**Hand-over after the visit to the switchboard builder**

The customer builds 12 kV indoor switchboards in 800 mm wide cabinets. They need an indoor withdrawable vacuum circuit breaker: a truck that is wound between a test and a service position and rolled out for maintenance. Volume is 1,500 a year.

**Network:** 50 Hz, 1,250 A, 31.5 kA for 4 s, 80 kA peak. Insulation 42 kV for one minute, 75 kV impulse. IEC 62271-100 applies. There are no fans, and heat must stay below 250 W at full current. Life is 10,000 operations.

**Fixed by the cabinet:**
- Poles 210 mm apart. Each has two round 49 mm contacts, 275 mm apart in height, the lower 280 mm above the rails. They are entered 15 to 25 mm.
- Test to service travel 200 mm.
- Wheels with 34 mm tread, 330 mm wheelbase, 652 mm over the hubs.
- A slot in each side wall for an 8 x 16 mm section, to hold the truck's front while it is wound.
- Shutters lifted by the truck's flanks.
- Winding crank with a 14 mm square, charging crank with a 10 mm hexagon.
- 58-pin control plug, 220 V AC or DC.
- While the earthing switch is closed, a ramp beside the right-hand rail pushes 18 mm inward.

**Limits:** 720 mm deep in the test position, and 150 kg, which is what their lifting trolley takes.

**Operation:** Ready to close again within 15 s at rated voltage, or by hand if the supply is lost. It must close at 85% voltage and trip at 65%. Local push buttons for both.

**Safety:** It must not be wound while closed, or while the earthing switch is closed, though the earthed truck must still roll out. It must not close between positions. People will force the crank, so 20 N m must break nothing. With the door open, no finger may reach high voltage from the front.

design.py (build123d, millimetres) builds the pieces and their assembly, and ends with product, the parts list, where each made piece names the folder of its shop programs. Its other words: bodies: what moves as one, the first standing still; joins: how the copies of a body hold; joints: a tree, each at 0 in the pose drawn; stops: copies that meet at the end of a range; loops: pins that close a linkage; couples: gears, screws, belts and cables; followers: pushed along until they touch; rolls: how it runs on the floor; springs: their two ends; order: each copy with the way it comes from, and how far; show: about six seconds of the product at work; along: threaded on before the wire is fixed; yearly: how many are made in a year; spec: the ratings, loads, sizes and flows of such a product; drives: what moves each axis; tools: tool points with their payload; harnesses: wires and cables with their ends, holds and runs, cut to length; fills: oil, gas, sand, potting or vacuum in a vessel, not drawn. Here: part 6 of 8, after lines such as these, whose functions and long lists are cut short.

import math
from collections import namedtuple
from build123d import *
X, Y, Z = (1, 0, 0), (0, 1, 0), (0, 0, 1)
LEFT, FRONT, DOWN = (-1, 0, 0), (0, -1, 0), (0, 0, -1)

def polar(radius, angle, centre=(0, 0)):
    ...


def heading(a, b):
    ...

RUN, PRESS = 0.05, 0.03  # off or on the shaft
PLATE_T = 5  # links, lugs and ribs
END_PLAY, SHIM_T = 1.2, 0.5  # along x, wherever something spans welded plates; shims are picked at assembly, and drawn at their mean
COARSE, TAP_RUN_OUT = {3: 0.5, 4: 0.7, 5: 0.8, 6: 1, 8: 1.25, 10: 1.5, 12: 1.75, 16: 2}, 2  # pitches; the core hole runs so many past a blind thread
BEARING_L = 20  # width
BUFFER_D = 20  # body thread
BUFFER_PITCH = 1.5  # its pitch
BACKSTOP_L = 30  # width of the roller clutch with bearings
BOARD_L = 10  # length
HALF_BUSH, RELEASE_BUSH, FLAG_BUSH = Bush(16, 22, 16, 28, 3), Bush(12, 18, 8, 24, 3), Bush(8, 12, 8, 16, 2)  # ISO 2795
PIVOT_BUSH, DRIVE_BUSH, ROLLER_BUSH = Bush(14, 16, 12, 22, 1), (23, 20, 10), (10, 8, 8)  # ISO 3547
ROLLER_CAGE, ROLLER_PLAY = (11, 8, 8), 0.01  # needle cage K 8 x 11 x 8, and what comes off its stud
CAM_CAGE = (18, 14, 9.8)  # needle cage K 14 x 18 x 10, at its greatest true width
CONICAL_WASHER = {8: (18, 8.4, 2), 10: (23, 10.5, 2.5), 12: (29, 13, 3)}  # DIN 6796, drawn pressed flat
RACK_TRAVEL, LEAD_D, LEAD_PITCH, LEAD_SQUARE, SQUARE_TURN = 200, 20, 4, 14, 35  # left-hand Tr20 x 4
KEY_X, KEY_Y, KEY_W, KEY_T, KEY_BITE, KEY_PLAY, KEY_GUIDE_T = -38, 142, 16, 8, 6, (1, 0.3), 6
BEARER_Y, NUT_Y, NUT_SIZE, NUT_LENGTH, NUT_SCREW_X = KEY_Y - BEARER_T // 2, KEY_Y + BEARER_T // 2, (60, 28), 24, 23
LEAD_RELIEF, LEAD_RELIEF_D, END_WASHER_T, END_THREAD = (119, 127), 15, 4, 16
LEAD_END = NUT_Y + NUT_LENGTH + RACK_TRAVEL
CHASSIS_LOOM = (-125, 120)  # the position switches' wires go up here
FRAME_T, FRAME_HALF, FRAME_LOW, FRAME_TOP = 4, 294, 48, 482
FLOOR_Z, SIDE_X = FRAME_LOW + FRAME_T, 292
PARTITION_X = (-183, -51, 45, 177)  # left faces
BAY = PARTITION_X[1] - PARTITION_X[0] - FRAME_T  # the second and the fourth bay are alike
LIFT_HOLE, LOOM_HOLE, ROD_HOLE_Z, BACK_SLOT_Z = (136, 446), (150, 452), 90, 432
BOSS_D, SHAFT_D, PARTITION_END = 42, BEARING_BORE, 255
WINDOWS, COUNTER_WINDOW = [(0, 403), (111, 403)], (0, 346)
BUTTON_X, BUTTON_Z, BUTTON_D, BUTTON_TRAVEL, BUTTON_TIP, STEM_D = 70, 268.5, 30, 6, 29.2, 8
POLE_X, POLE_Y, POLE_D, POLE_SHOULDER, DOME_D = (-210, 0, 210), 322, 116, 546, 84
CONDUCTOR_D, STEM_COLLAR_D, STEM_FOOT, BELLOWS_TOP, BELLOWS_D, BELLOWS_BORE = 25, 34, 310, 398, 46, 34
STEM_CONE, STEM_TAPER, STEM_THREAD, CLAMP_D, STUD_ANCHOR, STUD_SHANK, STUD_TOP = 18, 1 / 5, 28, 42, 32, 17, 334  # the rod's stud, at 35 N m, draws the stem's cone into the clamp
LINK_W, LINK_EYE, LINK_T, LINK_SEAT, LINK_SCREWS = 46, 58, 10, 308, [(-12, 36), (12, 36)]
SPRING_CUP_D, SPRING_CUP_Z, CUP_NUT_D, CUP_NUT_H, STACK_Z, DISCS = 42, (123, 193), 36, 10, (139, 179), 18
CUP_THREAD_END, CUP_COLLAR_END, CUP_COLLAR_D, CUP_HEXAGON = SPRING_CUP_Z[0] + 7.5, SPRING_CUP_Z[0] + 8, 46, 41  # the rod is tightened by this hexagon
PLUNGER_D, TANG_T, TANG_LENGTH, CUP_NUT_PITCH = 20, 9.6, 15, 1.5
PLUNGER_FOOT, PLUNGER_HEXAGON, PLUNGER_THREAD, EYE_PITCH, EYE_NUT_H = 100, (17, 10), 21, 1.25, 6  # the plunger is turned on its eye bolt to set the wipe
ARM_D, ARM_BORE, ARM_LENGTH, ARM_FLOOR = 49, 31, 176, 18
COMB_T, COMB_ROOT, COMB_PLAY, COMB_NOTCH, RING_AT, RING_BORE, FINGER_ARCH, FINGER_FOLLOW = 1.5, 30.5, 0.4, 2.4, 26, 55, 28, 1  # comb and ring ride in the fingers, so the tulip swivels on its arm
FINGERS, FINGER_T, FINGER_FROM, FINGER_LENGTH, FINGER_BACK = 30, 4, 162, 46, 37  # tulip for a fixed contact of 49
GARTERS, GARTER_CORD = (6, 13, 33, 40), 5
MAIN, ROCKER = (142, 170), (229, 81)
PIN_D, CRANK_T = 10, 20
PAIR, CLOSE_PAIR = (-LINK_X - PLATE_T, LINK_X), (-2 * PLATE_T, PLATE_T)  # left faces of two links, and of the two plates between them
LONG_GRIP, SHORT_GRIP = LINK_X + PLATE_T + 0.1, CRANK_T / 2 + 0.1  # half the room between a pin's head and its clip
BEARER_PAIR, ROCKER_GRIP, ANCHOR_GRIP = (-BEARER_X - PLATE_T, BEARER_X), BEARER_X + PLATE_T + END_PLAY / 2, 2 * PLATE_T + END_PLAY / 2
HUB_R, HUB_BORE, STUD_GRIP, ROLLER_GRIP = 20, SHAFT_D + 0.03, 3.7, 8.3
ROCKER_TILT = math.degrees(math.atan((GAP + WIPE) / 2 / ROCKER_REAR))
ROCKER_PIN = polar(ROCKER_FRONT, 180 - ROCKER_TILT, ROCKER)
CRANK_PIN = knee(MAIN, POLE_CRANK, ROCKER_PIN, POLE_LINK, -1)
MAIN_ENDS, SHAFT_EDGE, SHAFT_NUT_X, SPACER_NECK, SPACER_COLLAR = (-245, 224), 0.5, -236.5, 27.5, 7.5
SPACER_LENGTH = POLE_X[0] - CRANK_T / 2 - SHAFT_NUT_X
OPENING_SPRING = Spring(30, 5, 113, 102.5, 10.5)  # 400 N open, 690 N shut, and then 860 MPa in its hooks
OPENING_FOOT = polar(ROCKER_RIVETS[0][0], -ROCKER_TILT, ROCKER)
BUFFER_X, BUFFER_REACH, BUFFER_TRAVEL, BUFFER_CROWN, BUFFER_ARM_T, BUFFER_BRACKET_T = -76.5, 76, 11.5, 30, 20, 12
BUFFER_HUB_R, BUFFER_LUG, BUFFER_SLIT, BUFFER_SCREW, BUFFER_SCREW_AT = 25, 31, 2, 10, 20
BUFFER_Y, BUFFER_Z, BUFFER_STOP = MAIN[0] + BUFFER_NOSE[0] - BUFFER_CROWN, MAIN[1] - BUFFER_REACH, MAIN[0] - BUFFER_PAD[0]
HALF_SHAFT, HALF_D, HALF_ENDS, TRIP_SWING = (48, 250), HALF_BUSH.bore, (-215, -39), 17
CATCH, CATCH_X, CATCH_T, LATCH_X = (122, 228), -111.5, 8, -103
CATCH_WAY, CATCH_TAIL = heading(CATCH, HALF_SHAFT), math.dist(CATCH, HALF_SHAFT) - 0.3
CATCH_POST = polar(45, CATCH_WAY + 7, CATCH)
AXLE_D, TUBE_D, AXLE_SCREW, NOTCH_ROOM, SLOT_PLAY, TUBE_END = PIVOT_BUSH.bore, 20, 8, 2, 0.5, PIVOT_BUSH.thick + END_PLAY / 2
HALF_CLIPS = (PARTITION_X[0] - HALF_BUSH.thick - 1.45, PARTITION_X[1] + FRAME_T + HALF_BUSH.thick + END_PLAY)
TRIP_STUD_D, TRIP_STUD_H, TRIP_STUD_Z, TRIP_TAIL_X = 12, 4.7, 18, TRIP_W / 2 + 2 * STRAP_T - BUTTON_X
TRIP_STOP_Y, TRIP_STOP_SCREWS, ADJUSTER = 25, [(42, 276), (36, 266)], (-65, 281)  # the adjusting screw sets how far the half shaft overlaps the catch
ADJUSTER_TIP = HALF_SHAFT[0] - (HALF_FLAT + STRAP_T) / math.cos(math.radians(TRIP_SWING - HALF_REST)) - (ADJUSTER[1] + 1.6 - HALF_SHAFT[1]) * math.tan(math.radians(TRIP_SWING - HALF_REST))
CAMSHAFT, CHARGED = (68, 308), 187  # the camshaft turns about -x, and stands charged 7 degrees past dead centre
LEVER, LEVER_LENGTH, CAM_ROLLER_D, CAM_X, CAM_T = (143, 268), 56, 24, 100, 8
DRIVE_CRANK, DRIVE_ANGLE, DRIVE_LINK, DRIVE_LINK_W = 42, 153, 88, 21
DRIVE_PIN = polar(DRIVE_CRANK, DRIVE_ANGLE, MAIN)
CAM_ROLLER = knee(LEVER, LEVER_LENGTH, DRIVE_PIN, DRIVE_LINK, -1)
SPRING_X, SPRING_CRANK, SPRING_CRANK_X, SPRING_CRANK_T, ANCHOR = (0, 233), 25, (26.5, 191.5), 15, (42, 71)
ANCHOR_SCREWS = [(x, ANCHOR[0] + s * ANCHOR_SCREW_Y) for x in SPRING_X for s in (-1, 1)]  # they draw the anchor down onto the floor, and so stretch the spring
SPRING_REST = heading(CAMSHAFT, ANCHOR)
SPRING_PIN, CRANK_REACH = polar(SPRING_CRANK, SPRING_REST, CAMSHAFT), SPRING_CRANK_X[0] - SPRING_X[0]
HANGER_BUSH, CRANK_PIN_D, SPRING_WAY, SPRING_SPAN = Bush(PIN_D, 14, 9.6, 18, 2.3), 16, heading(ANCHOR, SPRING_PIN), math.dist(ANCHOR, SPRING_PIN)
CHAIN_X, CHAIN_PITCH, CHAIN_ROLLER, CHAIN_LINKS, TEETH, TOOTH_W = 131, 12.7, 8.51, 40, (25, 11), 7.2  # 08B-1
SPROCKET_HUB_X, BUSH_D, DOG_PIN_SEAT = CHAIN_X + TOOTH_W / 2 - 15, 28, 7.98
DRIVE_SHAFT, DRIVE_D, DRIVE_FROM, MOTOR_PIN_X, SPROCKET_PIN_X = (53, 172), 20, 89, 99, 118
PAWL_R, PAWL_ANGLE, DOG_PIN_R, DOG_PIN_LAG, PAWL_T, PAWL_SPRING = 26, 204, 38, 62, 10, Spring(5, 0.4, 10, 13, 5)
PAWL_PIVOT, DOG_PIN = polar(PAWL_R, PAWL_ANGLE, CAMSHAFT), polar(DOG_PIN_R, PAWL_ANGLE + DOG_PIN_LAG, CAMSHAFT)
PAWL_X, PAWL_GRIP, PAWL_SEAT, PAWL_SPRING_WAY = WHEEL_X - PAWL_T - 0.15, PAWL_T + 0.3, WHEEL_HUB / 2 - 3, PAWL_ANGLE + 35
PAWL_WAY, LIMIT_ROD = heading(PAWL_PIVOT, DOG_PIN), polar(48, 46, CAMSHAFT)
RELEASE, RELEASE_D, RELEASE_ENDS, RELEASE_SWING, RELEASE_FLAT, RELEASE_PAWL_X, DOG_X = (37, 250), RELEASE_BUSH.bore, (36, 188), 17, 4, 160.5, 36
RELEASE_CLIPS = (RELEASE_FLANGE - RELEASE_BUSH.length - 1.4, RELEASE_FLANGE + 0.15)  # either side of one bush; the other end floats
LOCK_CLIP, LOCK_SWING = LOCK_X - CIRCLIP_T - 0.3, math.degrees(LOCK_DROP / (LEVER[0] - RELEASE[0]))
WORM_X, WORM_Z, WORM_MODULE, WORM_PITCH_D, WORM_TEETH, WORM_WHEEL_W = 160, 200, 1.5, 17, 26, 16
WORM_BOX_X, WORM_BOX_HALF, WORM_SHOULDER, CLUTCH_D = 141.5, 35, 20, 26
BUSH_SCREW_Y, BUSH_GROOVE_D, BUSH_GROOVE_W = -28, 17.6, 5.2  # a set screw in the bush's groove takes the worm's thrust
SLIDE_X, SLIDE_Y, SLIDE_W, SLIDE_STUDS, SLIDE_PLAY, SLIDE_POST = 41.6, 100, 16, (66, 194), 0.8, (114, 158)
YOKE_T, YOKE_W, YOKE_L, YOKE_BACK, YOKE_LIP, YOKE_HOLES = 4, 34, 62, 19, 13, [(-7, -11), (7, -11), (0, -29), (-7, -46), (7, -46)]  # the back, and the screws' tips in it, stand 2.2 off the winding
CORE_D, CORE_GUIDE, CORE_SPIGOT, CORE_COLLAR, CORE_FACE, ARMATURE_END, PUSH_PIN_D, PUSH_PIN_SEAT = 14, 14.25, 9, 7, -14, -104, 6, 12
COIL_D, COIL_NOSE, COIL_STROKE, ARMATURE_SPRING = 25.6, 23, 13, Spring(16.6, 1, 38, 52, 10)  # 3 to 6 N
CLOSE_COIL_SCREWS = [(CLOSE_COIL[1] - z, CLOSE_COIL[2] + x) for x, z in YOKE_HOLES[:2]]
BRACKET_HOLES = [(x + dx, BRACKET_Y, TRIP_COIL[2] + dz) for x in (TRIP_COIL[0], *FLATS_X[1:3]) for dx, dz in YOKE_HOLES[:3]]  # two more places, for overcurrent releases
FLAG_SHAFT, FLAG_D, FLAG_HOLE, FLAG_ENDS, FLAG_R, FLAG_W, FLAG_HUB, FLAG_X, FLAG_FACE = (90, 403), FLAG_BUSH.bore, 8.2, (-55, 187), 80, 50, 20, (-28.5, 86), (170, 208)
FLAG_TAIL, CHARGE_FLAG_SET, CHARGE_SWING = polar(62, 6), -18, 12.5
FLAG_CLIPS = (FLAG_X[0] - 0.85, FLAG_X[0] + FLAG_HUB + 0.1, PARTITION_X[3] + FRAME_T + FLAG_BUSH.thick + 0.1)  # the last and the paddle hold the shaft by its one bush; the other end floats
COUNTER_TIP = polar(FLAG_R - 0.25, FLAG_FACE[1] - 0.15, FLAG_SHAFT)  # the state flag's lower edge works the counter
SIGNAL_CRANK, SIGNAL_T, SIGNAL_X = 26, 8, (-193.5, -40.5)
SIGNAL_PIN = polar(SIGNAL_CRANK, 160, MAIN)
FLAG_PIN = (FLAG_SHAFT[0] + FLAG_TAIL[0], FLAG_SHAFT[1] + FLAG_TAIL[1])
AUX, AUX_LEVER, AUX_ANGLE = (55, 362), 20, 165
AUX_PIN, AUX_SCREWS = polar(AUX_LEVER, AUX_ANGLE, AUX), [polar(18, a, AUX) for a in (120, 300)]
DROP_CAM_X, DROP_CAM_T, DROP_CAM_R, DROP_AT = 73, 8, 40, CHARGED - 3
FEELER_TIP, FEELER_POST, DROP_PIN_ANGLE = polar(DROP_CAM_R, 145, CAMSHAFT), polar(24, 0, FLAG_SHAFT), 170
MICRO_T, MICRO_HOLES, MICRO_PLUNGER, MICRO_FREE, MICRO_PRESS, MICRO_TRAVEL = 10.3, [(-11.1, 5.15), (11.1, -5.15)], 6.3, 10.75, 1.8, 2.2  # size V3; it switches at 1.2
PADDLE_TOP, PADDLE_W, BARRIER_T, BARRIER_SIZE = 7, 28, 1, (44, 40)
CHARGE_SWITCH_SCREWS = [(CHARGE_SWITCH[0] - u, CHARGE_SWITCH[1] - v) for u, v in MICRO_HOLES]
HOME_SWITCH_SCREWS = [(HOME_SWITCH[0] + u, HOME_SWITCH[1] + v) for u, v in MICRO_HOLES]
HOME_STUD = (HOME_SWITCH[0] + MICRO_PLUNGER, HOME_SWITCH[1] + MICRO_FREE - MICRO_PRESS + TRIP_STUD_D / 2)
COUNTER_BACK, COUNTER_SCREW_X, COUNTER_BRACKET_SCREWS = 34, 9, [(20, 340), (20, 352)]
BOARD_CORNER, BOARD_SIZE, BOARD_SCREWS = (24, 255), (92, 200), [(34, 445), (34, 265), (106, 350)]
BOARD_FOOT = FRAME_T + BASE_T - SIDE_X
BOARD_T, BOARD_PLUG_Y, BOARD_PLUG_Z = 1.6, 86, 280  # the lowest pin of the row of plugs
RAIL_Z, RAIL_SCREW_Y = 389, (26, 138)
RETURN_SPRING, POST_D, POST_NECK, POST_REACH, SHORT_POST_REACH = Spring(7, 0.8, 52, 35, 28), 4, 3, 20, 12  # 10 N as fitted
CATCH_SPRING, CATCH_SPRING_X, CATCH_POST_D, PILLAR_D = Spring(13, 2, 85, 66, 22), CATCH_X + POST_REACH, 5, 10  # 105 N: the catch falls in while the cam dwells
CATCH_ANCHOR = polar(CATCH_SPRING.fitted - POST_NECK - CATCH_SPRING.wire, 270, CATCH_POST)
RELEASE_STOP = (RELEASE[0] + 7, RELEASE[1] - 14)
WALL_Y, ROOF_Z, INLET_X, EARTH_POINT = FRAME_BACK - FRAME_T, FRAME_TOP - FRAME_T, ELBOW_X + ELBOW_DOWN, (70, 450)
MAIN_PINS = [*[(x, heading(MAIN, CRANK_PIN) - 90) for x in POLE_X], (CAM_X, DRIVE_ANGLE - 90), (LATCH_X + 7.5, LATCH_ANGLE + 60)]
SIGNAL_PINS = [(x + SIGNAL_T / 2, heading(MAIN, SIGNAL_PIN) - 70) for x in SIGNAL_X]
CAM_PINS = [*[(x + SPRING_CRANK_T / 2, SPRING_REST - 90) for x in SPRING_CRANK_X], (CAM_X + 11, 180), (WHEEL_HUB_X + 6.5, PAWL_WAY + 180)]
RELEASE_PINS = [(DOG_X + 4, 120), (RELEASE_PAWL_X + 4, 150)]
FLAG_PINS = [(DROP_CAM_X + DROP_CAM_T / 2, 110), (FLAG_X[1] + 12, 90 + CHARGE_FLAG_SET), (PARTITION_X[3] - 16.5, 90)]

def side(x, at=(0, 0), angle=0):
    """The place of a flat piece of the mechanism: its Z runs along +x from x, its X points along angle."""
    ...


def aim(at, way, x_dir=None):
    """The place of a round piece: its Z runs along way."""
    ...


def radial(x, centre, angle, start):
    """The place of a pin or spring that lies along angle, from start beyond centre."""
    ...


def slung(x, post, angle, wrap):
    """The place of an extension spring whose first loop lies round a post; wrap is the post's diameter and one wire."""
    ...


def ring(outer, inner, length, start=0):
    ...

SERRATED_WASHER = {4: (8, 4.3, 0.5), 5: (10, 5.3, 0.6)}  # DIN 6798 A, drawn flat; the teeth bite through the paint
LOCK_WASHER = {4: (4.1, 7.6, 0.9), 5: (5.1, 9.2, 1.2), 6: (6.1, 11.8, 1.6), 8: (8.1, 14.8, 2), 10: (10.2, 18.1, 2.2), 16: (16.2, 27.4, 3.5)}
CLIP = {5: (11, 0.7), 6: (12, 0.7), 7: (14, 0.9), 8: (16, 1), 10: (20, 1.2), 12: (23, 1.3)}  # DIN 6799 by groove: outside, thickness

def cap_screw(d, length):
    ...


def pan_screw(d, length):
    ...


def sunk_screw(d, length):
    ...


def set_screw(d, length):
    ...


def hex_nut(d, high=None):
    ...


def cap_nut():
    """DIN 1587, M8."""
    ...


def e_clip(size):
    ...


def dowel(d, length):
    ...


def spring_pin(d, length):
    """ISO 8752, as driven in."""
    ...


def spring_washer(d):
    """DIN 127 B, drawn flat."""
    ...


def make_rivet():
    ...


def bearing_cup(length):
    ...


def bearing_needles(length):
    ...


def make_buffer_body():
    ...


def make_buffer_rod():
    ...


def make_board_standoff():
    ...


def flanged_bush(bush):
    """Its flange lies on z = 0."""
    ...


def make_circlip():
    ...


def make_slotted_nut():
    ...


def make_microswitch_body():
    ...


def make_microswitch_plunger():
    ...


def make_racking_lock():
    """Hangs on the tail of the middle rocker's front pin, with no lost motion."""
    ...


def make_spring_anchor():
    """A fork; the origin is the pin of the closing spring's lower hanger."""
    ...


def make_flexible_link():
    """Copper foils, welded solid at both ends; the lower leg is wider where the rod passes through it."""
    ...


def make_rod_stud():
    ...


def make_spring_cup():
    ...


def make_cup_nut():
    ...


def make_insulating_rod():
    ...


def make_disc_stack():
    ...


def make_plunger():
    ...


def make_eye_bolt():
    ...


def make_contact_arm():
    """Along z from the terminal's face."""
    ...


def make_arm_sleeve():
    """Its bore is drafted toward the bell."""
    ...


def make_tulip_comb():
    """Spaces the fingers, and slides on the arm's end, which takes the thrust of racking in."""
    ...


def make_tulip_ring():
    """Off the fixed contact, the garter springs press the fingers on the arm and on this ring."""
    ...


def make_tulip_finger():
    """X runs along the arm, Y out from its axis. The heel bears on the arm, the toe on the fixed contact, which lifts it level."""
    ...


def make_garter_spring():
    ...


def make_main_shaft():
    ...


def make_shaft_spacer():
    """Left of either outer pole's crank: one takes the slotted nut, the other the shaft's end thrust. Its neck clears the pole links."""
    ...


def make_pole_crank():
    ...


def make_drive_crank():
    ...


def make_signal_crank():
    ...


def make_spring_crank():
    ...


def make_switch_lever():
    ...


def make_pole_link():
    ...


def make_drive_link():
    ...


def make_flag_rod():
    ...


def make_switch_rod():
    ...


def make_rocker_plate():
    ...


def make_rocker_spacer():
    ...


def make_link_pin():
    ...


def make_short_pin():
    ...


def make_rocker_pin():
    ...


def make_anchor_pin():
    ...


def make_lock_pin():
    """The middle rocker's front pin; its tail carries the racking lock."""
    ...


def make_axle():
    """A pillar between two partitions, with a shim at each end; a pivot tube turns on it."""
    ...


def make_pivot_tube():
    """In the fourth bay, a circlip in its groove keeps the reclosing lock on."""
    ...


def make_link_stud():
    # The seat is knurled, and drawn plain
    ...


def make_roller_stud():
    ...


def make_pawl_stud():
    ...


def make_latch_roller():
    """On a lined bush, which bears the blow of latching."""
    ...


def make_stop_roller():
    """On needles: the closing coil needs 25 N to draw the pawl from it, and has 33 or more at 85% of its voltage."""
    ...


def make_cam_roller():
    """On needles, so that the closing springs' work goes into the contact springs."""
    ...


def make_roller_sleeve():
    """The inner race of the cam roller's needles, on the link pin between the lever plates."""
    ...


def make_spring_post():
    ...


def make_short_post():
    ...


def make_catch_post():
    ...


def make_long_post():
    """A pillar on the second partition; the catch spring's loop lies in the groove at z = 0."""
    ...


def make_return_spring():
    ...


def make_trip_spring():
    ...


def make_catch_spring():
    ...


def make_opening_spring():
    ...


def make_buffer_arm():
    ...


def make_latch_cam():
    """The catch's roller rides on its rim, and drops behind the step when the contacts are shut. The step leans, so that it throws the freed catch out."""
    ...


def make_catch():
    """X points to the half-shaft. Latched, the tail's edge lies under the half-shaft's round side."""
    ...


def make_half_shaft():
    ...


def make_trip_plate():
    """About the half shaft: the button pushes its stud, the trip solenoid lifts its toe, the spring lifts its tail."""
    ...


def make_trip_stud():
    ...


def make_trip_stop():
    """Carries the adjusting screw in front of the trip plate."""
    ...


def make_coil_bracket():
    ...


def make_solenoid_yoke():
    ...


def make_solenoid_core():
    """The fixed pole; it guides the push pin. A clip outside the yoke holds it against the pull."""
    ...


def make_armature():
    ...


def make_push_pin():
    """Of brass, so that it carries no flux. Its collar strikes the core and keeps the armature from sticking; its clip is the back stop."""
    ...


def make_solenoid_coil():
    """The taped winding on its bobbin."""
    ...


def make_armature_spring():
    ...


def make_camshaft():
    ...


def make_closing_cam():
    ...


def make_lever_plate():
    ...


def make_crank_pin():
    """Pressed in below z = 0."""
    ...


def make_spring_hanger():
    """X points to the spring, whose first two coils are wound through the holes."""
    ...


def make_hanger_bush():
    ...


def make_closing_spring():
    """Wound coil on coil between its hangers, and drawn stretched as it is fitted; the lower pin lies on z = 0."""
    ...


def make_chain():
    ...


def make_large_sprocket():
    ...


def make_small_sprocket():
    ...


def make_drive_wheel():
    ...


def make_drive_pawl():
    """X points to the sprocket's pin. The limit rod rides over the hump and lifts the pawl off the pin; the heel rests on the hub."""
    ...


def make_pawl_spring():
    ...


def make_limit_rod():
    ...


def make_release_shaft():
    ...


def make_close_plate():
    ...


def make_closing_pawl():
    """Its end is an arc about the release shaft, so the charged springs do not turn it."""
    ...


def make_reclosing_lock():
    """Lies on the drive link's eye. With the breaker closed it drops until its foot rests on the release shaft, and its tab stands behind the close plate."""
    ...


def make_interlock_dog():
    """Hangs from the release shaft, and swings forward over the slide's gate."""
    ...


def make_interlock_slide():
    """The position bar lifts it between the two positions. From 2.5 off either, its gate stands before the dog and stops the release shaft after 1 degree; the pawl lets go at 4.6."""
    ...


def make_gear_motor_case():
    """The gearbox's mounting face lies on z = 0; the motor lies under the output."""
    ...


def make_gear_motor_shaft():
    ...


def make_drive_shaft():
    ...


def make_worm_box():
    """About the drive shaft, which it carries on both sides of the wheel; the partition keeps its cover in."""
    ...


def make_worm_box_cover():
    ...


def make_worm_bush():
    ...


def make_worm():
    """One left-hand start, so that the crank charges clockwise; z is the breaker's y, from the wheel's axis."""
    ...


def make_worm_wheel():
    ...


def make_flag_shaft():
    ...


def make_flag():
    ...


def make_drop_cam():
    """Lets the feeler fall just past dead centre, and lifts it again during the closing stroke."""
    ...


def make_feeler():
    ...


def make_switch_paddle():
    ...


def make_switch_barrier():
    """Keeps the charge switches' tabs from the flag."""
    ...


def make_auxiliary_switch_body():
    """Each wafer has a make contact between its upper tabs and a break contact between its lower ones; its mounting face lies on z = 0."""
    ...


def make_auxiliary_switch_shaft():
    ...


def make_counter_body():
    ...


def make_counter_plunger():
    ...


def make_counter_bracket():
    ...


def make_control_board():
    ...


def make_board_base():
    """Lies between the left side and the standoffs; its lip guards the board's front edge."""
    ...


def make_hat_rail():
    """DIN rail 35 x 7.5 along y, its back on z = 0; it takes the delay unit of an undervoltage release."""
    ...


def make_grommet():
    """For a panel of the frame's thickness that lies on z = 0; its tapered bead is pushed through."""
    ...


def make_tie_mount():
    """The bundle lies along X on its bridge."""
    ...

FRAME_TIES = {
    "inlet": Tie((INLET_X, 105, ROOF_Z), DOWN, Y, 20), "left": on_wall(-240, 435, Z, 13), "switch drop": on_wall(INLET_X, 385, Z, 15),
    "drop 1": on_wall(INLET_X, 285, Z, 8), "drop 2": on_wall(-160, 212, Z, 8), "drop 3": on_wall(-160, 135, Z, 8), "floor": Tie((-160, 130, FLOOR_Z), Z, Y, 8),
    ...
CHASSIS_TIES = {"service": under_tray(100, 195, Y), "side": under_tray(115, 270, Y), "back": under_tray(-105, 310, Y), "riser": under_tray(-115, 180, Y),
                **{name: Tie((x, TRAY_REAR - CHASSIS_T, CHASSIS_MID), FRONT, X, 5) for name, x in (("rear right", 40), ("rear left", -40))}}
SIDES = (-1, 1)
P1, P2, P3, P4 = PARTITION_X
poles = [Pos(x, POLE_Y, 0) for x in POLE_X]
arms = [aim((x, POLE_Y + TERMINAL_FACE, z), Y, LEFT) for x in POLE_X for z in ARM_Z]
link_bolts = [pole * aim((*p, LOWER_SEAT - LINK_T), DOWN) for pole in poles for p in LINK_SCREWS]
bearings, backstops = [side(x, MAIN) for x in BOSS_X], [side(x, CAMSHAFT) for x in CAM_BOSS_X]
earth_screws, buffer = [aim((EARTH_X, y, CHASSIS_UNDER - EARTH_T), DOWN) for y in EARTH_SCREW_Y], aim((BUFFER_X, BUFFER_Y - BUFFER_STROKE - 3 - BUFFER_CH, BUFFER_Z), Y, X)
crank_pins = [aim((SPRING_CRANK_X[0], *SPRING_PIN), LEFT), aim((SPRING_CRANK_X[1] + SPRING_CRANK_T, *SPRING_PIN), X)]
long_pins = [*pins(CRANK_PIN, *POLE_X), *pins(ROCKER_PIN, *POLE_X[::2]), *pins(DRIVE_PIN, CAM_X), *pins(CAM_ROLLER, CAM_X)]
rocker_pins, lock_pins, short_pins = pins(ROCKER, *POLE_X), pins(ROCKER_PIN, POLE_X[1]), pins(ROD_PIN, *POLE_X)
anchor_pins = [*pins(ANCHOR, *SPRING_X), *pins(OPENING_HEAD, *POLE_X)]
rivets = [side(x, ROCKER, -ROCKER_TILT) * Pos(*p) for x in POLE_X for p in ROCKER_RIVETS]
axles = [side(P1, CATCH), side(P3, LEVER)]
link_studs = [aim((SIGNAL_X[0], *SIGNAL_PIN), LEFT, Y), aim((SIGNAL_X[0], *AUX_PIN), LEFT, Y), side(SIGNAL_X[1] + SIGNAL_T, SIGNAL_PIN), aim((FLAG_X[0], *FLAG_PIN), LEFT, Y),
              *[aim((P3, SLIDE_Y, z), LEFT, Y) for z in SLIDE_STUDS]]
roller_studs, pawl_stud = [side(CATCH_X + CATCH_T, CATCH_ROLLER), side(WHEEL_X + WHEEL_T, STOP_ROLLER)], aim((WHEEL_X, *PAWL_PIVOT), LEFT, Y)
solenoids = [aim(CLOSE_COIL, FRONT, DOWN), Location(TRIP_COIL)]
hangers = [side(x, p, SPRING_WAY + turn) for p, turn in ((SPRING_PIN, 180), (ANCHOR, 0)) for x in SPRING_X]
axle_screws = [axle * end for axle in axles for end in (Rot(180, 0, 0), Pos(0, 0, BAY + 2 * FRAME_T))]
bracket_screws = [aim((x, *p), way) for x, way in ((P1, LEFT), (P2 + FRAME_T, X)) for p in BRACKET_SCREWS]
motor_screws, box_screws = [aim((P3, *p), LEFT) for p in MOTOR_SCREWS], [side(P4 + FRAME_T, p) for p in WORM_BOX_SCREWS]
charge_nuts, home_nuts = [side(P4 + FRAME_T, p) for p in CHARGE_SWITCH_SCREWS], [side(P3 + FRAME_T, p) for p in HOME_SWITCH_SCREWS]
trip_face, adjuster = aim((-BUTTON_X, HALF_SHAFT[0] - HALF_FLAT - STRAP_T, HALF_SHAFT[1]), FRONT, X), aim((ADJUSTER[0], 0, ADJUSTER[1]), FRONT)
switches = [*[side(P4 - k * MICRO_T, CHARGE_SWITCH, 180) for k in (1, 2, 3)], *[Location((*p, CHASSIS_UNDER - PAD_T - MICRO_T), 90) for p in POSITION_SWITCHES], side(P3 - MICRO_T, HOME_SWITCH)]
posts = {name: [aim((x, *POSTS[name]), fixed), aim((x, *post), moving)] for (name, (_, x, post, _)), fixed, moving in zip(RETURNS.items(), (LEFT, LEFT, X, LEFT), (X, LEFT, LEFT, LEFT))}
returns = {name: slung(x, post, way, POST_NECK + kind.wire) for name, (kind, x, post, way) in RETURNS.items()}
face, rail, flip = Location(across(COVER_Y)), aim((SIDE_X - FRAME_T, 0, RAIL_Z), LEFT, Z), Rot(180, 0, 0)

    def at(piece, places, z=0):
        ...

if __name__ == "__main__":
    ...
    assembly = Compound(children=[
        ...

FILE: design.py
        *at(make_flexible_link(), poles),  # Flexible link
        *at(ring(*CONICAL_WASHER[8]), link_bolts),  # Link washer
        *at(cap_screw(8, 25), link_bolts, CONICAL_WASHER[8][2]),  # Link screw
        *at(make_insulating_rod(), poles),  # Insulating rod
        *at(make_rod_stud(), poles),  # Rod stud
        *at(make_spring_cup(), poles),  # Spring cup
        *at(make_cup_nut(), poles),  # Cup nut
        *at(make_disc_stack(), poles, STACK_Z[0]),  # Disc spring stack
        *at(make_plunger(), poles),  # Plunger
        *at(hex_nut(12, EYE_NUT_H), poles, PLUNGER_FOOT - EYE_NUT_H),  # Eye bolt nut
        *at(make_eye_bolt(), poles),  # Eye bolt
        *at(make_contact_arm(), arms),  # Contact arm
        *at(ring(30, 17, 3), arms, ARM_FLOOR),  # Arm washer
        *at(spring_washer(16), arms, ARM_FLOOR + 3),  # Arm lock washer
        *at(cap_screw(16, 55), arms, ARM_FLOOR + 3 + LOCK_WASHER[16][2]),  # Arm screw
        *at(make_arm_sleeve(), arms),  # Arm sleeve
        *at(make_tulip_comb(), arms, ARM_LENGTH),  # Tulip comb
        *at(make_tulip_ring(), arms, FINGER_FROM + RING_AT),  # Tulip ring
        *at(make_tulip_finger(), [arm * Rot(0, 0, k * 360 / FINGERS) * aim((0, 0, FINGER_FROM), Y, Z) for arm in arms for k in range(FINGERS)]),  # Tulip finger
        *at(make_garter_spring(), [arm * Pos(0, 0, FINGER_FROM + z) for arm in arms for z in GARTERS]),  # Garter spring

        *at(bearing_cup(BEARING_L), bearings),  # Bearing cup
        *at(bearing_needles(BEARING_L), bearings),  # Bearing needles
        *at(bearing_cup(BACKSTOP_L), backstops),  # Backstop cup
        *at(bearing_needles(BACKSTOP_L), backstops),  # Backstop rollers
        side(0, MAIN) * make_main_shaft(),  # Main shaft-1

        *at(make_shaft_spacer(), [side(x - CRANK_T / 2, MAIN) for x in POLE_X[::2]], -SPACER_LENGTH),  # Shaft spacer
        aim((SHAFT_NUT_X, *MAIN), LEFT) * make_slotted_nut(),  # Shaft nut-1
        *at(make_pole_crank(), [side(x - CRANK_T / 2, MAIN, heading(MAIN, CRANK_PIN)) for x in POLE_X]),  # Pole crank
        side(CAM_X - CRANK_T / 2, MAIN, DRIVE_ANGLE) * make_drive_crank(),  # Drive crank-1
        side(LATCH_X, MAIN) * make_latch_cam(),  # Latch cam-1
        side(BUFFER_X - BUFFER_ARM_T / 2, MAIN) * make_buffer_arm(),  # Buffer arm-1
        radial(BUFFER_X, MAIN, 180, -BUFFER_HUB_R) * spring_pin(8, 2 * BUFFER_HUB_R),  # Buffer arm pin-1
        aim((BUFFER_X, MAIN[0] - BUFFER_HUB_R, MAIN[1] + BUFFER_SCREW_AT), FRONT) * cap_screw(BUFFER_SCREW, 2 * BUFFER_HUB_R),  # Buffer arm screw-1
        *at(make_signal_crank(), [side(x, MAIN, heading(MAIN, SIGNAL_PIN)) for x in SIGNAL_X]),  # Signal crank
        *at(spring_pin(8, 35), [*[radial(x, MAIN, a, 0) for x, a in MAIN_PINS], *[radial(x, CAMSHAFT, a, 0) for x, a in CAM_PINS]], -17.5),  # Shaft pin
        *at(spring_pin(4, 35), [*[radial(x, MAIN, a, 0) for x, a in SIGNAL_PINS], radial(DROP_CAM_X + DROP_CAM_T / 2, CAMSHAFT, DROP_PIN_ANGLE, 0)], -17.5),  # Signal pin
        *at(make_pole_link(), [side(x + dx, CRANK_PIN, heading(CRANK_PIN, ROCKER_PIN)) for x in POLE_X for dx in PAIR]),  # Pole link
        *at(make_rocker_plate(), [side(x + dx, ROCKER, -ROCKER_TILT) for x in POLE_X for dx in CLOSE_PAIR]),  # Rocker plate
        *at(make_rocker_spacer(), rivets, -PLATE_T),  # Rocker spacer
        *at(make_rivet(), rivets, 2 * PLATE_T),  # Rocker rivet
        *at(make_link_pin(), long_pins, -LONG_GRIP),  # Link pin
        *at(e_clip(8), long_pins, LONG_GRIP),  # Link pin clip
        *at(make_rocker_pin(), rocker_pins, -ROCKER_GRIP),  # Rocker pin
        *at(e_clip(8), rocker_pins, ROCKER_GRIP),  # Rocker pin clip
        *at(make_lock_pin(), lock_pins, -LONG_GRIP),  # Lock pin
        *at(e_clip(8), lock_pins, LONG_GRIP),  # Lock pin clip
        side(KEY_X - KEY_T / 2) * make_racking_lock(),  # Racking lock-1
        *at(make_anchor_pin(), anchor_pins, -ANCHOR_GRIP),  # Anchor pin
        *at(e_clip(8), anchor_pins, ANCHOR_GRIP),  # Anchor pin clip
        *at(make_short_pin(), short_pins, -SHORT_GRIP),  # Short pin
        *at(e_clip(8), short_pins, SHORT_GRIP),  # Short pin clip
        *at(make_opening_spring(), [slung(x, OPENING_FOOT, 90, PIN_D + OPENING_SPRING.wire) for x in POLE_X]),  # Opening spring
        buffer * Pos(0, 0, BUFFER_TRAVEL) * make_buffer_body(),  # Buffer body-1
        buffer * make_buffer_rod(),  # Buffer rod-1
        aim((BUFFER_X, BUFFER_STOP - BUFFER_BRACKET_T, BUFFER_Z), FRONT) * hex_nut(BUFFER_D),  # Buffer nut-1

        *at(make_axle(), axles, FRAME_T),  # Axle
        *at(ring(AXLE_D, AXLE_SCREW, SHIM_T), axle_screws, -FRAME_T - SHIM_T),  # Axle shim
        *at(spring_washer(8), axle_screws),  # Axle washer
        *at(cap_screw(8, 20), axle_screws, LOCK_WASHER[8][2]),  # Axle screw
        *at(make_pivot_tube(), axles, FRAME_T),  # Pivot tube
        *at(flanged_bush(PIVOT_BUSH), [axle * Pos(0, 0, FRAME_T + BAY / 2) * end for axle in axles for end in (flip, Location())], BAY / 2 - TUBE_END),  # Pivot bush
        side(CATCH_X, CATCH, CATCH_WAY) * make_catch(),  # Catch-1
        *at(make_roller_stud(), roller_studs),  # Roller stud
        roller_studs[0] * make_latch_roller(),  # Latch roller-1
        roller_studs[0] * ring(*ROLLER_BUSH, 0.1),  # Roller bush-1
        roller_studs[1] * make_stop_roller(),  # Stop roller-1
        roller_studs[1] * ring(*ROLLER_CAGE, 0.1),  # Roller needles-1
        *at(e_clip(7), roller_studs, ROLLER_GRIP),  # Roller clip
        side(0, HALF_SHAFT) * make_half_shaft(),  # Half shaft-1
        *at(flanged_bush(HALF_BUSH), [aim((P1, *HALF_SHAFT), LEFT), side(P2 + FRAME_T, HALF_SHAFT)]),  # Half shaft bush
        *at(e_clip(12), [side(x, HALF_SHAFT) for x in HALF_CLIPS]),  # Half shaft clip
        Pos(-BUTTON_X, *HALF_SHAFT) * make_trip_plate(),  # Trip plate-1
        trip_face * pan_screw(5, 12),  # Trip plate screw-1
        *at(make_trip_stud(), [trip_face * Pos(0, TRIP_STUD_Z), aim((SLIDE_X, *HOME_STUD), LEFT)]),  # Trip stud
        Location() * make_trip_stop(),  # Trip stop-1
        *at(pan_screw(3, 8), [side(P2 + FRAME_T, p) for p in TRIP_STOP_SCREWS]),  # Trip stop screw
        adjuster * Pos(0, 0, 12 - ADJUSTER_TIP) * cap_screw(4, 12),  # Adjusting screw-1
        adjuster * Pos(0, 0, -TRIP_STOP_Y) * hex_nut(4),  # Adjusting nut-1
        Location() * make_coil_bracket(),  # Coil bracket-1
        *at(ring(8, 4, SHIM_T), bracket_screws, -FRAME_T - SHIM_T),  # Bracket shim
        *at(spring_washer(4), bracket_screws),  # Bracket washer
        *at(cap_screw(4, 10), bracket_screws, LOCK_WASHER[4][2]),  # Bracket screw
        *at(make_solenoid_yoke(), solenoids),  # Solenoid yoke
        *at(make_solenoid_coil(), solenoids),  # Solenoid coil
        *at(make_solenoid_core(), solenoids),  # Solenoid core
        *at(e_clip(7), solenoids),  # Solenoid core clip
        *at(make_armature(), solenoids),  # Armature
        *at(make_push_pin(), solenoids),  # Push pin
        *at(e_clip(5), solenoids, CORE_COLLAR),  # Push pin clip
        *at(make_armature_spring(), solenoids, -YOKE_L - ARMATURE_SPRING.fitted),  # Armature spring
        *at(e_clip(10), solenoids, -YOKE_L - ARMATURE_SPRING.fitted - CLIP[10][1]),  # Armature clip
        *at(cap_screw(4, 8), [aim((P3, *p), LEFT) for p in CLOSE_COIL_SCREWS]),  # Closing solenoid screw
        *at(sunk_screw(4, 8), [aim(p, FRONT) for p in BRACKET_HOLES[:3]]),  # Trip solenoid screw
        *at(make_spring_post(), [posts["trip"][0], *posts["feeler"], posts["slide"][0]]),  # Spring post
        side(CATCH_SPRING_X, CATCH_POST) * make_catch_post(),  # Catch post-1
        *at(make_short_post(), [*posts["release"], posts["trip"][1], posts["slide"][1]]),  # Short post
        aim((CATCH_SPRING_X, *CATCH_ANCHOR), LEFT) * make_long_post(),  # Long post-1
        side(P2 + FRAME_T, CATCH_ANCHOR) * spring_washer(5),  # Long post washer-1
        side(P2 + FRAME_T + LOCK_WASHER[5][2], CATCH_ANCHOR) * cap_screw(5, 12),  # Long post screw-1
        slung(CATCH_SPRING_X, CATCH_POST, 270, POST_NECK + CATCH_SPRING.wire) * make_catch_spring(),  # Catch spring-1
        aim((P4 + FRAME_T, *RELEASE_STOP), LEFT) * spring_pin(4, 24),  # Stop pin-1
        *at(make_return_spring(), [returns[name] for name in ("release", "feeler", "slide")]),  # Return spring
        returns["trip"] * make_trip_spring(),  # Trip spring-1

        side(0, CAMSHAFT) * make_camshaft(),  # Camshaft-1
        side(CAM_X, CAMSHAFT) * make_closing_cam(),  # Closing cam-1
        side(DROP_CAM_X, CAMSHAFT) * make_drop_cam(),  # Drop cam-1
        side(0, CAMSHAFT) * make_drive_wheel(),  # Drive wheel-1
        pawl_stud * make_pawl_stud(),  # Pawl stud-1
        side(PAWL_X, PAWL_PIVOT, PAWL_WAY) * make_drive_pawl(),  # Drive pawl-1
        pawl_stud * Pos(0, 0, PAWL_GRIP) * e_clip(6),  # Pawl stud clip-1
        radial(PAWL_X + PAWL_T / 2, CAMSHAFT, PAWL_SPRING_WAY, PAWL_SEAT) * make_pawl_spring(),  # Pawl spring-1
        side(0, LIMIT_ROD) * make_limit_rod(),  # Limit rod-1
        side(P4 + FRAME_T, LIMIT_ROD) * spring_washer(6),  # Limit rod washer-1
        side(P4 + FRAME_T + LOCK_WASHER[6][2], LIMIT_ROD) * cap_screw(6, 16),  # Limit rod screw-1
        side(CHAIN_X, CAMSHAFT) * make_large_sprocket(),  # Large sprocket-1
        side(SPROCKET_HUB_X, CAMSHAFT) * ring(BUSH_D, SHAFT_D + RUN, 15),  # Sprocket bush-1
        side(CHAIN_X - TOOTH_W / 2, DOG_PIN) * dowel(8, 16),  # Drive pin-1
        *at(make_spring_crank(), [side(x, CAMSHAFT, SPRING_REST) for x in SPRING_CRANK_X]),  # Spring crank
        *at(make_crank_pin(), crank_pins),  # Crank pin
        *at(ring(16, 8.4, 1.6), crank_pins, CRANK_REACH + PLATE_T),  # Crank pin washer
        *at(cap_nut(), crank_pins, CRANK_REACH + PLATE_T + 1.6),  # Crank pin nut
        *at(make_spring_hanger(), hangers),  # Spring hanger
        *at(make_hanger_bush(), [hanger * end for hanger, end in zip(hangers, 2 * (Location(), flip))], PLATE_T / 2),  # Hanger bush
        *at(make_closing_spring(), [radial(x, ANCHOR, SPRING_WAY, 0) for x in SPRING_X]),  # Closing spring
        *at(make_spring_anchor(), [side(x, ANCHOR) for x in SPRING_X]),  # Spring anchor
        *at(sunk_screw(5, 16), [aim((*p, FRAME_LOW), DOWN) for p in ANCHOR_SCREWS]),  # Anchor screw
        *at(make_lever_plate(), [side(CAM_X + dx, LEVER, heading(LEVER, CAM_ROLLER)) for dx in CLOSE_PAIR]),  # Lever plate
        side(CAM_X, CAM_ROLLER) * make_cam_roller(),  # Cam roller-1
        side(CAM_X - CAM_CAGE[2] / 2, CAM_ROLLER) * ring(*CAM_CAGE),  # Cam roller needles-1
        side(CAM_X, CAM_ROLLER) * make_roller_sleeve(),  # Roller sleeve-1
        *at(make_drive_link(), [side(CAM_X + dx, DRIVE_PIN, heading(DRIVE_PIN, CAM_ROLLER)) for dx in PAIR]),  # Drive link
        Location() * make_reclosing_lock(),  # Reclosing lock-1
        side(LOCK_CLIP, LEVER) * make_circlip(),  # Lock circlip-1
        side(0, RELEASE) * make_release_shaft(),  # Release shaft-1
        side(P4 + FRAME_T, RELEASE) * flanged_bush(RELEASE_BUSH),  # Release shaft bush-1
        *at(e_clip(10), [side(x, RELEASE) for x in RELEASE_CLIPS]),  # Release shaft clip
        side(RELEASE_PAWL_X, RELEASE) * make_closing_pawl(),  # Closing pawl-1
        side(DOG_X, RELEASE) * make_interlock_dog(),  # Interlock dog-1
        *at(spring_pin(3, 18), [radial(x, RELEASE, a, -9) for x, a in RELEASE_PINS]),  # Release pin
        aim((BUTTON_X, RELEASE[0] - RELEASE_FLAT, RELEASE[1]), FRONT, X) * make_close_plate(),  # Close plate-1
        aim((BUTTON_X, RELEASE[0] - RELEASE_FLAT - 3, RELEASE[1]), FRONT) * cap_screw(5, 12),  # Close plate screw-1
        side(SLIDE_X) * make_interlock_slide(),  # Interlock slide-1
        side(P3 + FRAME_T) * make_gear_motor_case(),  # Gear motor case-1
        side(0, DRIVE_SHAFT) * make_gear_motor_shaft(),  # Gear motor shaft-1
        *at(spring_washer(6), motor_screws),  # Motor washer
        *at(cap_screw(6, 16), motor_screws, LOCK_WASHER[6][2]),  # Motor screw
        side(0, DRIVE_SHAFT) * make_drive_shaft(),  # Drive shaft-1
        side(CHAIN_X, DRIVE_SHAFT) * make_small_sprocket(),  # Small sprocket-1
        *at(spring_pin(5, 28), [radial(x, DRIVE_SHAFT, 90, -14) for x in (MOTOR_PIN_X, SPROCKET_PIN_X)]),  # Drive shaft pin
        side(CHAIN_X) * make_chain(),  # Chain-1
        side(WORM_BOX_X, DRIVE_SHAFT) * make_worm_box(),  # Worm box-1
        side(WORM_BOX_X, DRIVE_SHAFT) * ring(*DRIVE_BUSH),  # Drive shaft bush-1
        side(P4, DRIVE_SHAFT) * make_worm_box_cover(),  # Worm box cover-1
        *at(spring_washer(6), box_screws),  # Worm box washer
        *at(cap_screw(6, 16), box_screws, LOCK_WASHER[6][2]),  # Worm box screw
        side(WORM_X, DRIVE_SHAFT) * make_worm_wheel(),  # Worm wheel-1
        side(WORM_X - WORM_WHEEL_W / 2, DRIVE_SHAFT) * ring(CLUTCH_D, DRIVE_D, WORM_WHEEL_W),  # Roller clutch-1
        aim((WORM_X, DRIVE_SHAFT[0], WORM_Z), Y, DOWN) * make_worm(),  # Worm-1
        aim((WORM_X, DRIVE_SHAFT[0], WORM_Z), Y) * make_worm_bush(),  # Worm bush-1
        side(WORM_X + BUSH_GROOVE_D / 2 + 8, (DRIVE_SHAFT[0] + BUSH_SCREW_Y, WORM_Z)) * set_screw(5, 8),  # Worm bush screw-1

        side(0, FLAG_SHAFT) * make_flag_shaft(),  # Flag shaft-1
        side(P4 + FRAME_T, FLAG_SHAFT) * flanged_bush(FLAG_BUSH),  # Flag shaft bush-1
        *at(e_clip(6), [side(x, FLAG_SHAFT, 270) for x in FLAG_CLIPS]),  # Flag shaft clip
        side(FLAG_X[0], FLAG_SHAFT) * make_flag(),  # State flag-1
        side(FLAG_X[1], FLAG_SHAFT, CHARGE_FLAG_SET) * make_flag(),  # Charge flag-1
        side(DROP_CAM_X, FLAG_SHAFT) * make_feeler(),  # Feeler-1
        side(FLAG_PINS[2][0] - PADDLE_W / 2, FLAG_SHAFT) * make_switch_paddle(),  # Switch paddle-1
        *at(spring_pin(3, 14), [*[radial(x, FLAG_SHAFT, a, -7) for x, a in FLAG_PINS], radial(SIGNAL_PINS[0][0], AUX, AUX_ANGLE + 90, -7)]),  # Flag pin
        *at(make_link_stud(), link_studs),  # Link stud
        *at(e_clip(5), link_studs, STUD_GRIP),  # Link stud clip
        side(FLAG_X[0] - 3.5, SIGNAL_PIN, heading(SIGNAL_PIN, FLAG_PIN)) * make_flag_rod(),  # Flag rod-1
        side(SIGNAL_X[0] - 3.5, SIGNAL_PIN, heading(SIGNAL_PIN, AUX_PIN)) * make_switch_rod(),  # Switch rod-1
        side(SIGNAL_X[0], AUX, AUX_ANGLE) * make_switch_lever(),  # Switch lever-1
        side(P1 + FRAME_T, AUX) * make_auxiliary_switch_body(),  # Auxiliary switch body-1
        side(0, AUX) * make_auxiliary_switch_shaft(),  # Auxiliary switch shaft-1
        *at(cap_screw(5, 12), [aim((P1, *p), LEFT) for p in AUX_SCREWS]),  # Auxiliary switch screw
        *at(make_microswitch_body(), switches),  # Microswitch body
        *at(make_microswitch_plunger(), [switch * Pos(0, -MICRO_PRESS * pressed, 0) for switch, pressed in zip(switches, (1, 1, 1, 0, 1, 1))]),  # Microswitch plunger
        switches[2] * Pos(0, 0, -BARRIER_T) * make_switch_barrier(),  # Switch barrier-1
        *at(cap_screw(3, 40), [aim((P4 - 3 * MICRO_T - BARRIER_T, *p), LEFT) for p in CHARGE_SWITCH_SCREWS]),  # Charge switch screw
        *at(ring(9, 3.2, 0.8), charge_nuts),  # Charge switch washer
        *at(hex_nut(3), charge_nuts, 0.8),  # Charge switch nut
        *at(cap_screw(3, 20), [aim((P3 - MICRO_T, *p), LEFT) for p in HOME_SWITCH_SCREWS]),  # Home switch screw
        *at(ring(9, 3.2, 0.8), home_nuts),  # Home switch washer
        *at(hex_nut(3), home_nuts, 0.8),  # Home switch nut
        Location() * make_counter_body(),  # Counter body-1
        Pos(0, COUNTER_TIP[0], 0) * make_counter_plunger(),  # Counter plunger-1
        Location() * make_counter_bracket(),  # Counter bracket-1
        *at(pan_screw(3, 8), [aim((s * COUNTER_SCREW_X, COUNTER_BACK + 2, COUNTER_WINDOW[1]), Y) for s in SIDES]),  # Counter screw
        *at(cap_screw(4, 6), [side(P2 + FRAME_T + 2, p) for p in COUNTER_BRACKET_SCREWS]),  # Counter bracket screw
        Location() * make_board_base(),  # Board base-1
        side(BOARD_FOOT + BOARD_L, BOARD_CORNER) * make_control_board(),  # Control board-1
        *at(make_board_standoff(), [side(BOARD_FOOT, p) for p in BOARD_SCREWS]),  # Board standoff
        *at(pan_screw(4, 10), [aim((-SIDE_X, *p), LEFT) for p in BOARD_SCREWS]),  # Standoff screw
        *at(pan_screw(4, 6), [side(BOARD_FOOT + BOARD_L + BOARD_T, p) for p in BOARD_SCREWS]),  # Board screw
        rail * make_hat_rail(),  # Hat rail-1
        *at(cap_screw(4, 10), [side(SIDE_X, (y, RAIL_Z)) for y in RAIL_SCREW_Y]),  # Rail screw
        *at(hex_nut(4), [rail * Pos(0, y, 1) for y in RAIL_SCREW_Y]),  # Rail nut

        *at(make_grommet(), [*[side(x, LOOM_HOLE) for x in PARTITION_X[:3]], Pos(*CHASSIS_LOOM, FRAME_LOW)]),  # Grommet
        *at(make_tie_mount(), [aim(tie.foot, tie.up, tie.along) for tie in (*FRAME_TIES.values(), *CHASSIS_TIES.values())]),  # Tie mount
        aim((P2, *EARTH_POINT), LEFT) * ring(*SERRATED_WASHER[4]),  # Earth washer-1
        aim((P2 - SERRATED_WASHER[4][2], *EARTH_POINT), LEFT) * pan_screw(4, 8),  # Earth terminal-1
    ])


# ======== The product
def copies(piece, *numbers):
    """copies("Pin", 2, 4) names Pin-2, Pin-3 and Pin-4; one number counts from 1."""
    first, last = numbers if len(numbers) > 1 else (1, numbers[0])
    return [f"{piece}-{k}" for k in range(first, last + 1)]


def share(piece, each, k):
    """The k-th set of so many copies."""
    return copies(piece, each * (k - 1) + 1, each * k)


def made(material, finish, *names, **more):
    return {name: {"folder": name.lower().replace(" ", "_"), "material": material, "finish": finish, **more} for name in names}


def bought(what, *names, **more):
    return {name: {"bought": what, **more} for name in names}


def spring_pins(d, length, *names):
    return bought(f"slotted spring pin ISO 8752 {d} x {length}, heavy duty", *names, material="spring steel", finish=BLACK, grams=round(0.0038 * d * d * length, 1))


def spring_washers(d, *names):
    bore, outer, thick = LOCK_WASHER[d]
    return bought(f"spring lock washer M{d}, DIN 127 B, {bore} x {outer} x {thick}", *names, material="spring steel", finish="zinc steel", grams=round(0.006 * (outer ** 2 - bore ** 2) * thick, 1))


def conical_washers(d, *names):
    outer, bore, thick = CONICAL_WASHER[d]
    return bought(f"conical spring washer M{d}, DIN 6796, {bore} x {outer} x {thick}", *names, material="spring steel", finish="zinc steel", grams=round(0.006 * (outer ** 2 - bore ** 2) * thick, 1))


def thread(d, pitch, start, end, male=False):
    return {"male": male, "d": d, "pitch": pitch, "from": list(start), "to": list(end)}


def axial(d, pitch, z0, z1, male=False):
    return thread(d, pitch, (0, 0, z0), (0, 0, z1), male)


def joined(how, host, *others):
    return [[other, host, how] for other in others]


def paired(how, firsts, seconds):
    return [[a, b, how] for a, b in zip(firsts, seconds)]


def hinge(name, on, x, point, **more):
    return {"name": name, "type": "hinge", "on": on, "moves": name, "at": [x, *point], "axis": X, **more}


def slide(name, on, point, axis, low, high, **more):
    return {"name": name, "type": "slide", "on": on, "moves": name, "at": point, "axis": axis, "range": [low, high], **more}


def stop(joint, value, first, second):
    return {"joint": joint, "at": value, "between": [first, second]}


def pin_loop(first, second, x, point, **more):
    return {"between": [first, second], "at": [x, *point], "axis": X, **more}


def follower(joint, toward, *between):
    return {"joint": joint, "between": between, "toward": toward}


def spring(copy, first, start, second, end):
    return {"copy": copy, "from": [first, start], "to": [second, end]}


def put(way, travel, *names):
    return {"put": names, "from": way, "travel": travel}


def each(way, travel, *names):
    return [put(way, travel, name) for name in names]


def led(name, *path):
    return {"put": [name], "path": path}


def group(name, first, *steps):
    return {"group": name, "steps": [{"put": [first]}, *steps]}


def toward(angle):
    return (0, *polar(1, angle))


GREY, YELLOW_ZINC, RED_RESIN, BLACK = "#dcd8d8 paint", "#c9b25c zinc steel", "#8c2a22 plastic", "blackened steel"
THREE = (1, 2, 3)
FRONT_PINS = {1: ("Link pin-4", "Link pin clip-4"), 2: ("Lock pin-1", "Lock pin clip-1"), 3: ("Link pin-5", "Link pin clip-5")}  # of the rockers
PLUG_SWING = (-1.5, 97.3)  # at both ends the grip lies on the lid

PIECES = {
    **made("mild steel S235", GREY, "Floor", "Sill", "Back", "Left side", "Right side", "First partition", "Second partition", "Third partition", "Fourth partition",
           "Bearing boss", "Backstop boss", "Rocker bearer", "Spring lug", "Stop lug", "Ramp boss"),
    **made("mild steel S235", GREY, "Buffer bracket", threads=[thread(BUFFER_D, BUFFER_PITCH, (BUFFER_X, BUFFER_Z, 0), (BUFFER_X, BUFFER_Z, BUFFER_BRACKET_T))]),
    **made("steel DC01", GREY, "Front cover", "Upper shield", "Plug fin", "Left wing", "Right wing", "Board base"),
    **made("mild steel S235", YELLOW_ZINC, "Ramp", "Tray", "Beam", "Tongue guide", "Bolt sleeve", "Bar guide", "Nut bearer", "Bearer rib", "Position bar", "Crank socket",
           "Earthing keeper", "Earthing guide", "Earthing plate", "Lock guide", "Interlock slide", "Flag rod", "Switch rod"),
    **made("structural steel S355", YELLOW_ZINC, "Lock bar", "Beam gusset"),
    **made("steel DC01", YELLOW_ZINC, "Door channel"),
    **made("steel C45", YELLOW_ZINC, "Wheel", "Wheel axle", "Tongue", "Screw collar", "Racking lock", "Earthing bolt"),
    **made("mild steel S235", "chrome", "Handle"),
    **made("steel C45", "zinc steel", "Lead screw", threads=[axial(LEAD_D, LEAD_PITCH, LEAD_RELIEF[1], LEAD_END, True)]),
    **made("bronze CuSn12", "bronze", "Racking nut", threads=[axial(LEAD_D, LEAD_PITCH, 0, NUT_LENGTH)]),
    **made("bronze CuSn12", "bronze", "Worm bush"),
    **made("bronze CuAl10", "bronze", "Worm wheel"),
    **made("copper ETP", "tin", "Earth bar"),
    **made("laminated busbar copper", "copper", "Flexible link"),
    **made("acetal (POM)", "white plastic", "Position cam", "Switch rail", "Switch barrier"),
    **made("aluminium 6063-T6", "aluminium", "Switch paddle"),
    **made("ABS V0", "#d6d7d2 plastic", "Fascia"),
    **made("ABS V0", "#e0303a plastic", "Trip button", folder="button"),
    **made("ABS V0", "#2c8f78 plastic", "Close button", folder="button"),
    **made("ABS V0", "#1fa088 plastic", "State flag", folder="flag"),
    **made("ABS V0", "#e6c020 plastic", "Charge flag", folder="flag"),
    **made("spring steel", BLACK, "Closing spring", "Opening spring", "Tongue spring", "Button spring", "Return spring", "Trip spring", "Catch spring", "Pawl spring", "Bolt spring", "Earthing spring"),
    **made("stainless steel 304", "stainless steel", "Armature spring"),
    **made("cast epoxy", RED_RESIN, "Pole body", "Insulating rod", "Arm sleeve"),
    **made("brass C360", "brass", "Foot insert", "Hanger bush", "Push pin", "Shaft spacer"),
    **made("aluminium 6101-T6", "silver", "Upper terminal", "Lower terminal"),
    **made("ceramic Al2O3", "white ceramic", "Envelope"),
    **made("silicone", "grey rubber", "Jacket"),
    **made("rubber EPDM", "grey rubber", "Shed liner"),
    **made("stainless steel 304L", "stainless steel", "End cup", "Bellows shield"),
    **made("stainless steel 304L", "stainless steel", "Arc shield", set=True),
    **made("stainless steel 316L", "stainless steel", "Bellows"),
    **made("copper OFHC", "copper", "Contact cup"),
    # Only the stems' outer ends are silvered, once the interrupter is sealed
    **made("copper OFHC", "silver", "Fixed stem"),
    **made("copper OFHC", "silver", "Moving stem", threads=[axial(12, COARSE[12], STEM_FOOT, STEM_FOOT + STEM_THREAD)]),
    **made("copper-chromium contact", "copper", "Contact"),
    **made("PA6-GF30", "white plastic", "Stem guide"),
    **made("copper ETP", "silver", "Stem clamp", "Contact arm", "Tulip finger"),
    **made("stainless steel 304", "stainless steel", "Tulip comb", "Tulip ring"),
    **made("steel C45", "zinc steel", "Rod stud", threads=[axial(12, COARSE[12], LINK_SEAT - 4, STUD_TOP, True)]),
    **made("steel C45", "zinc steel", "Spring cup", threads=[axial(CUP_NUT_D, CUP_NUT_PITCH, SPRING_CUP_Z[0], CUP_THREAD_END)]),
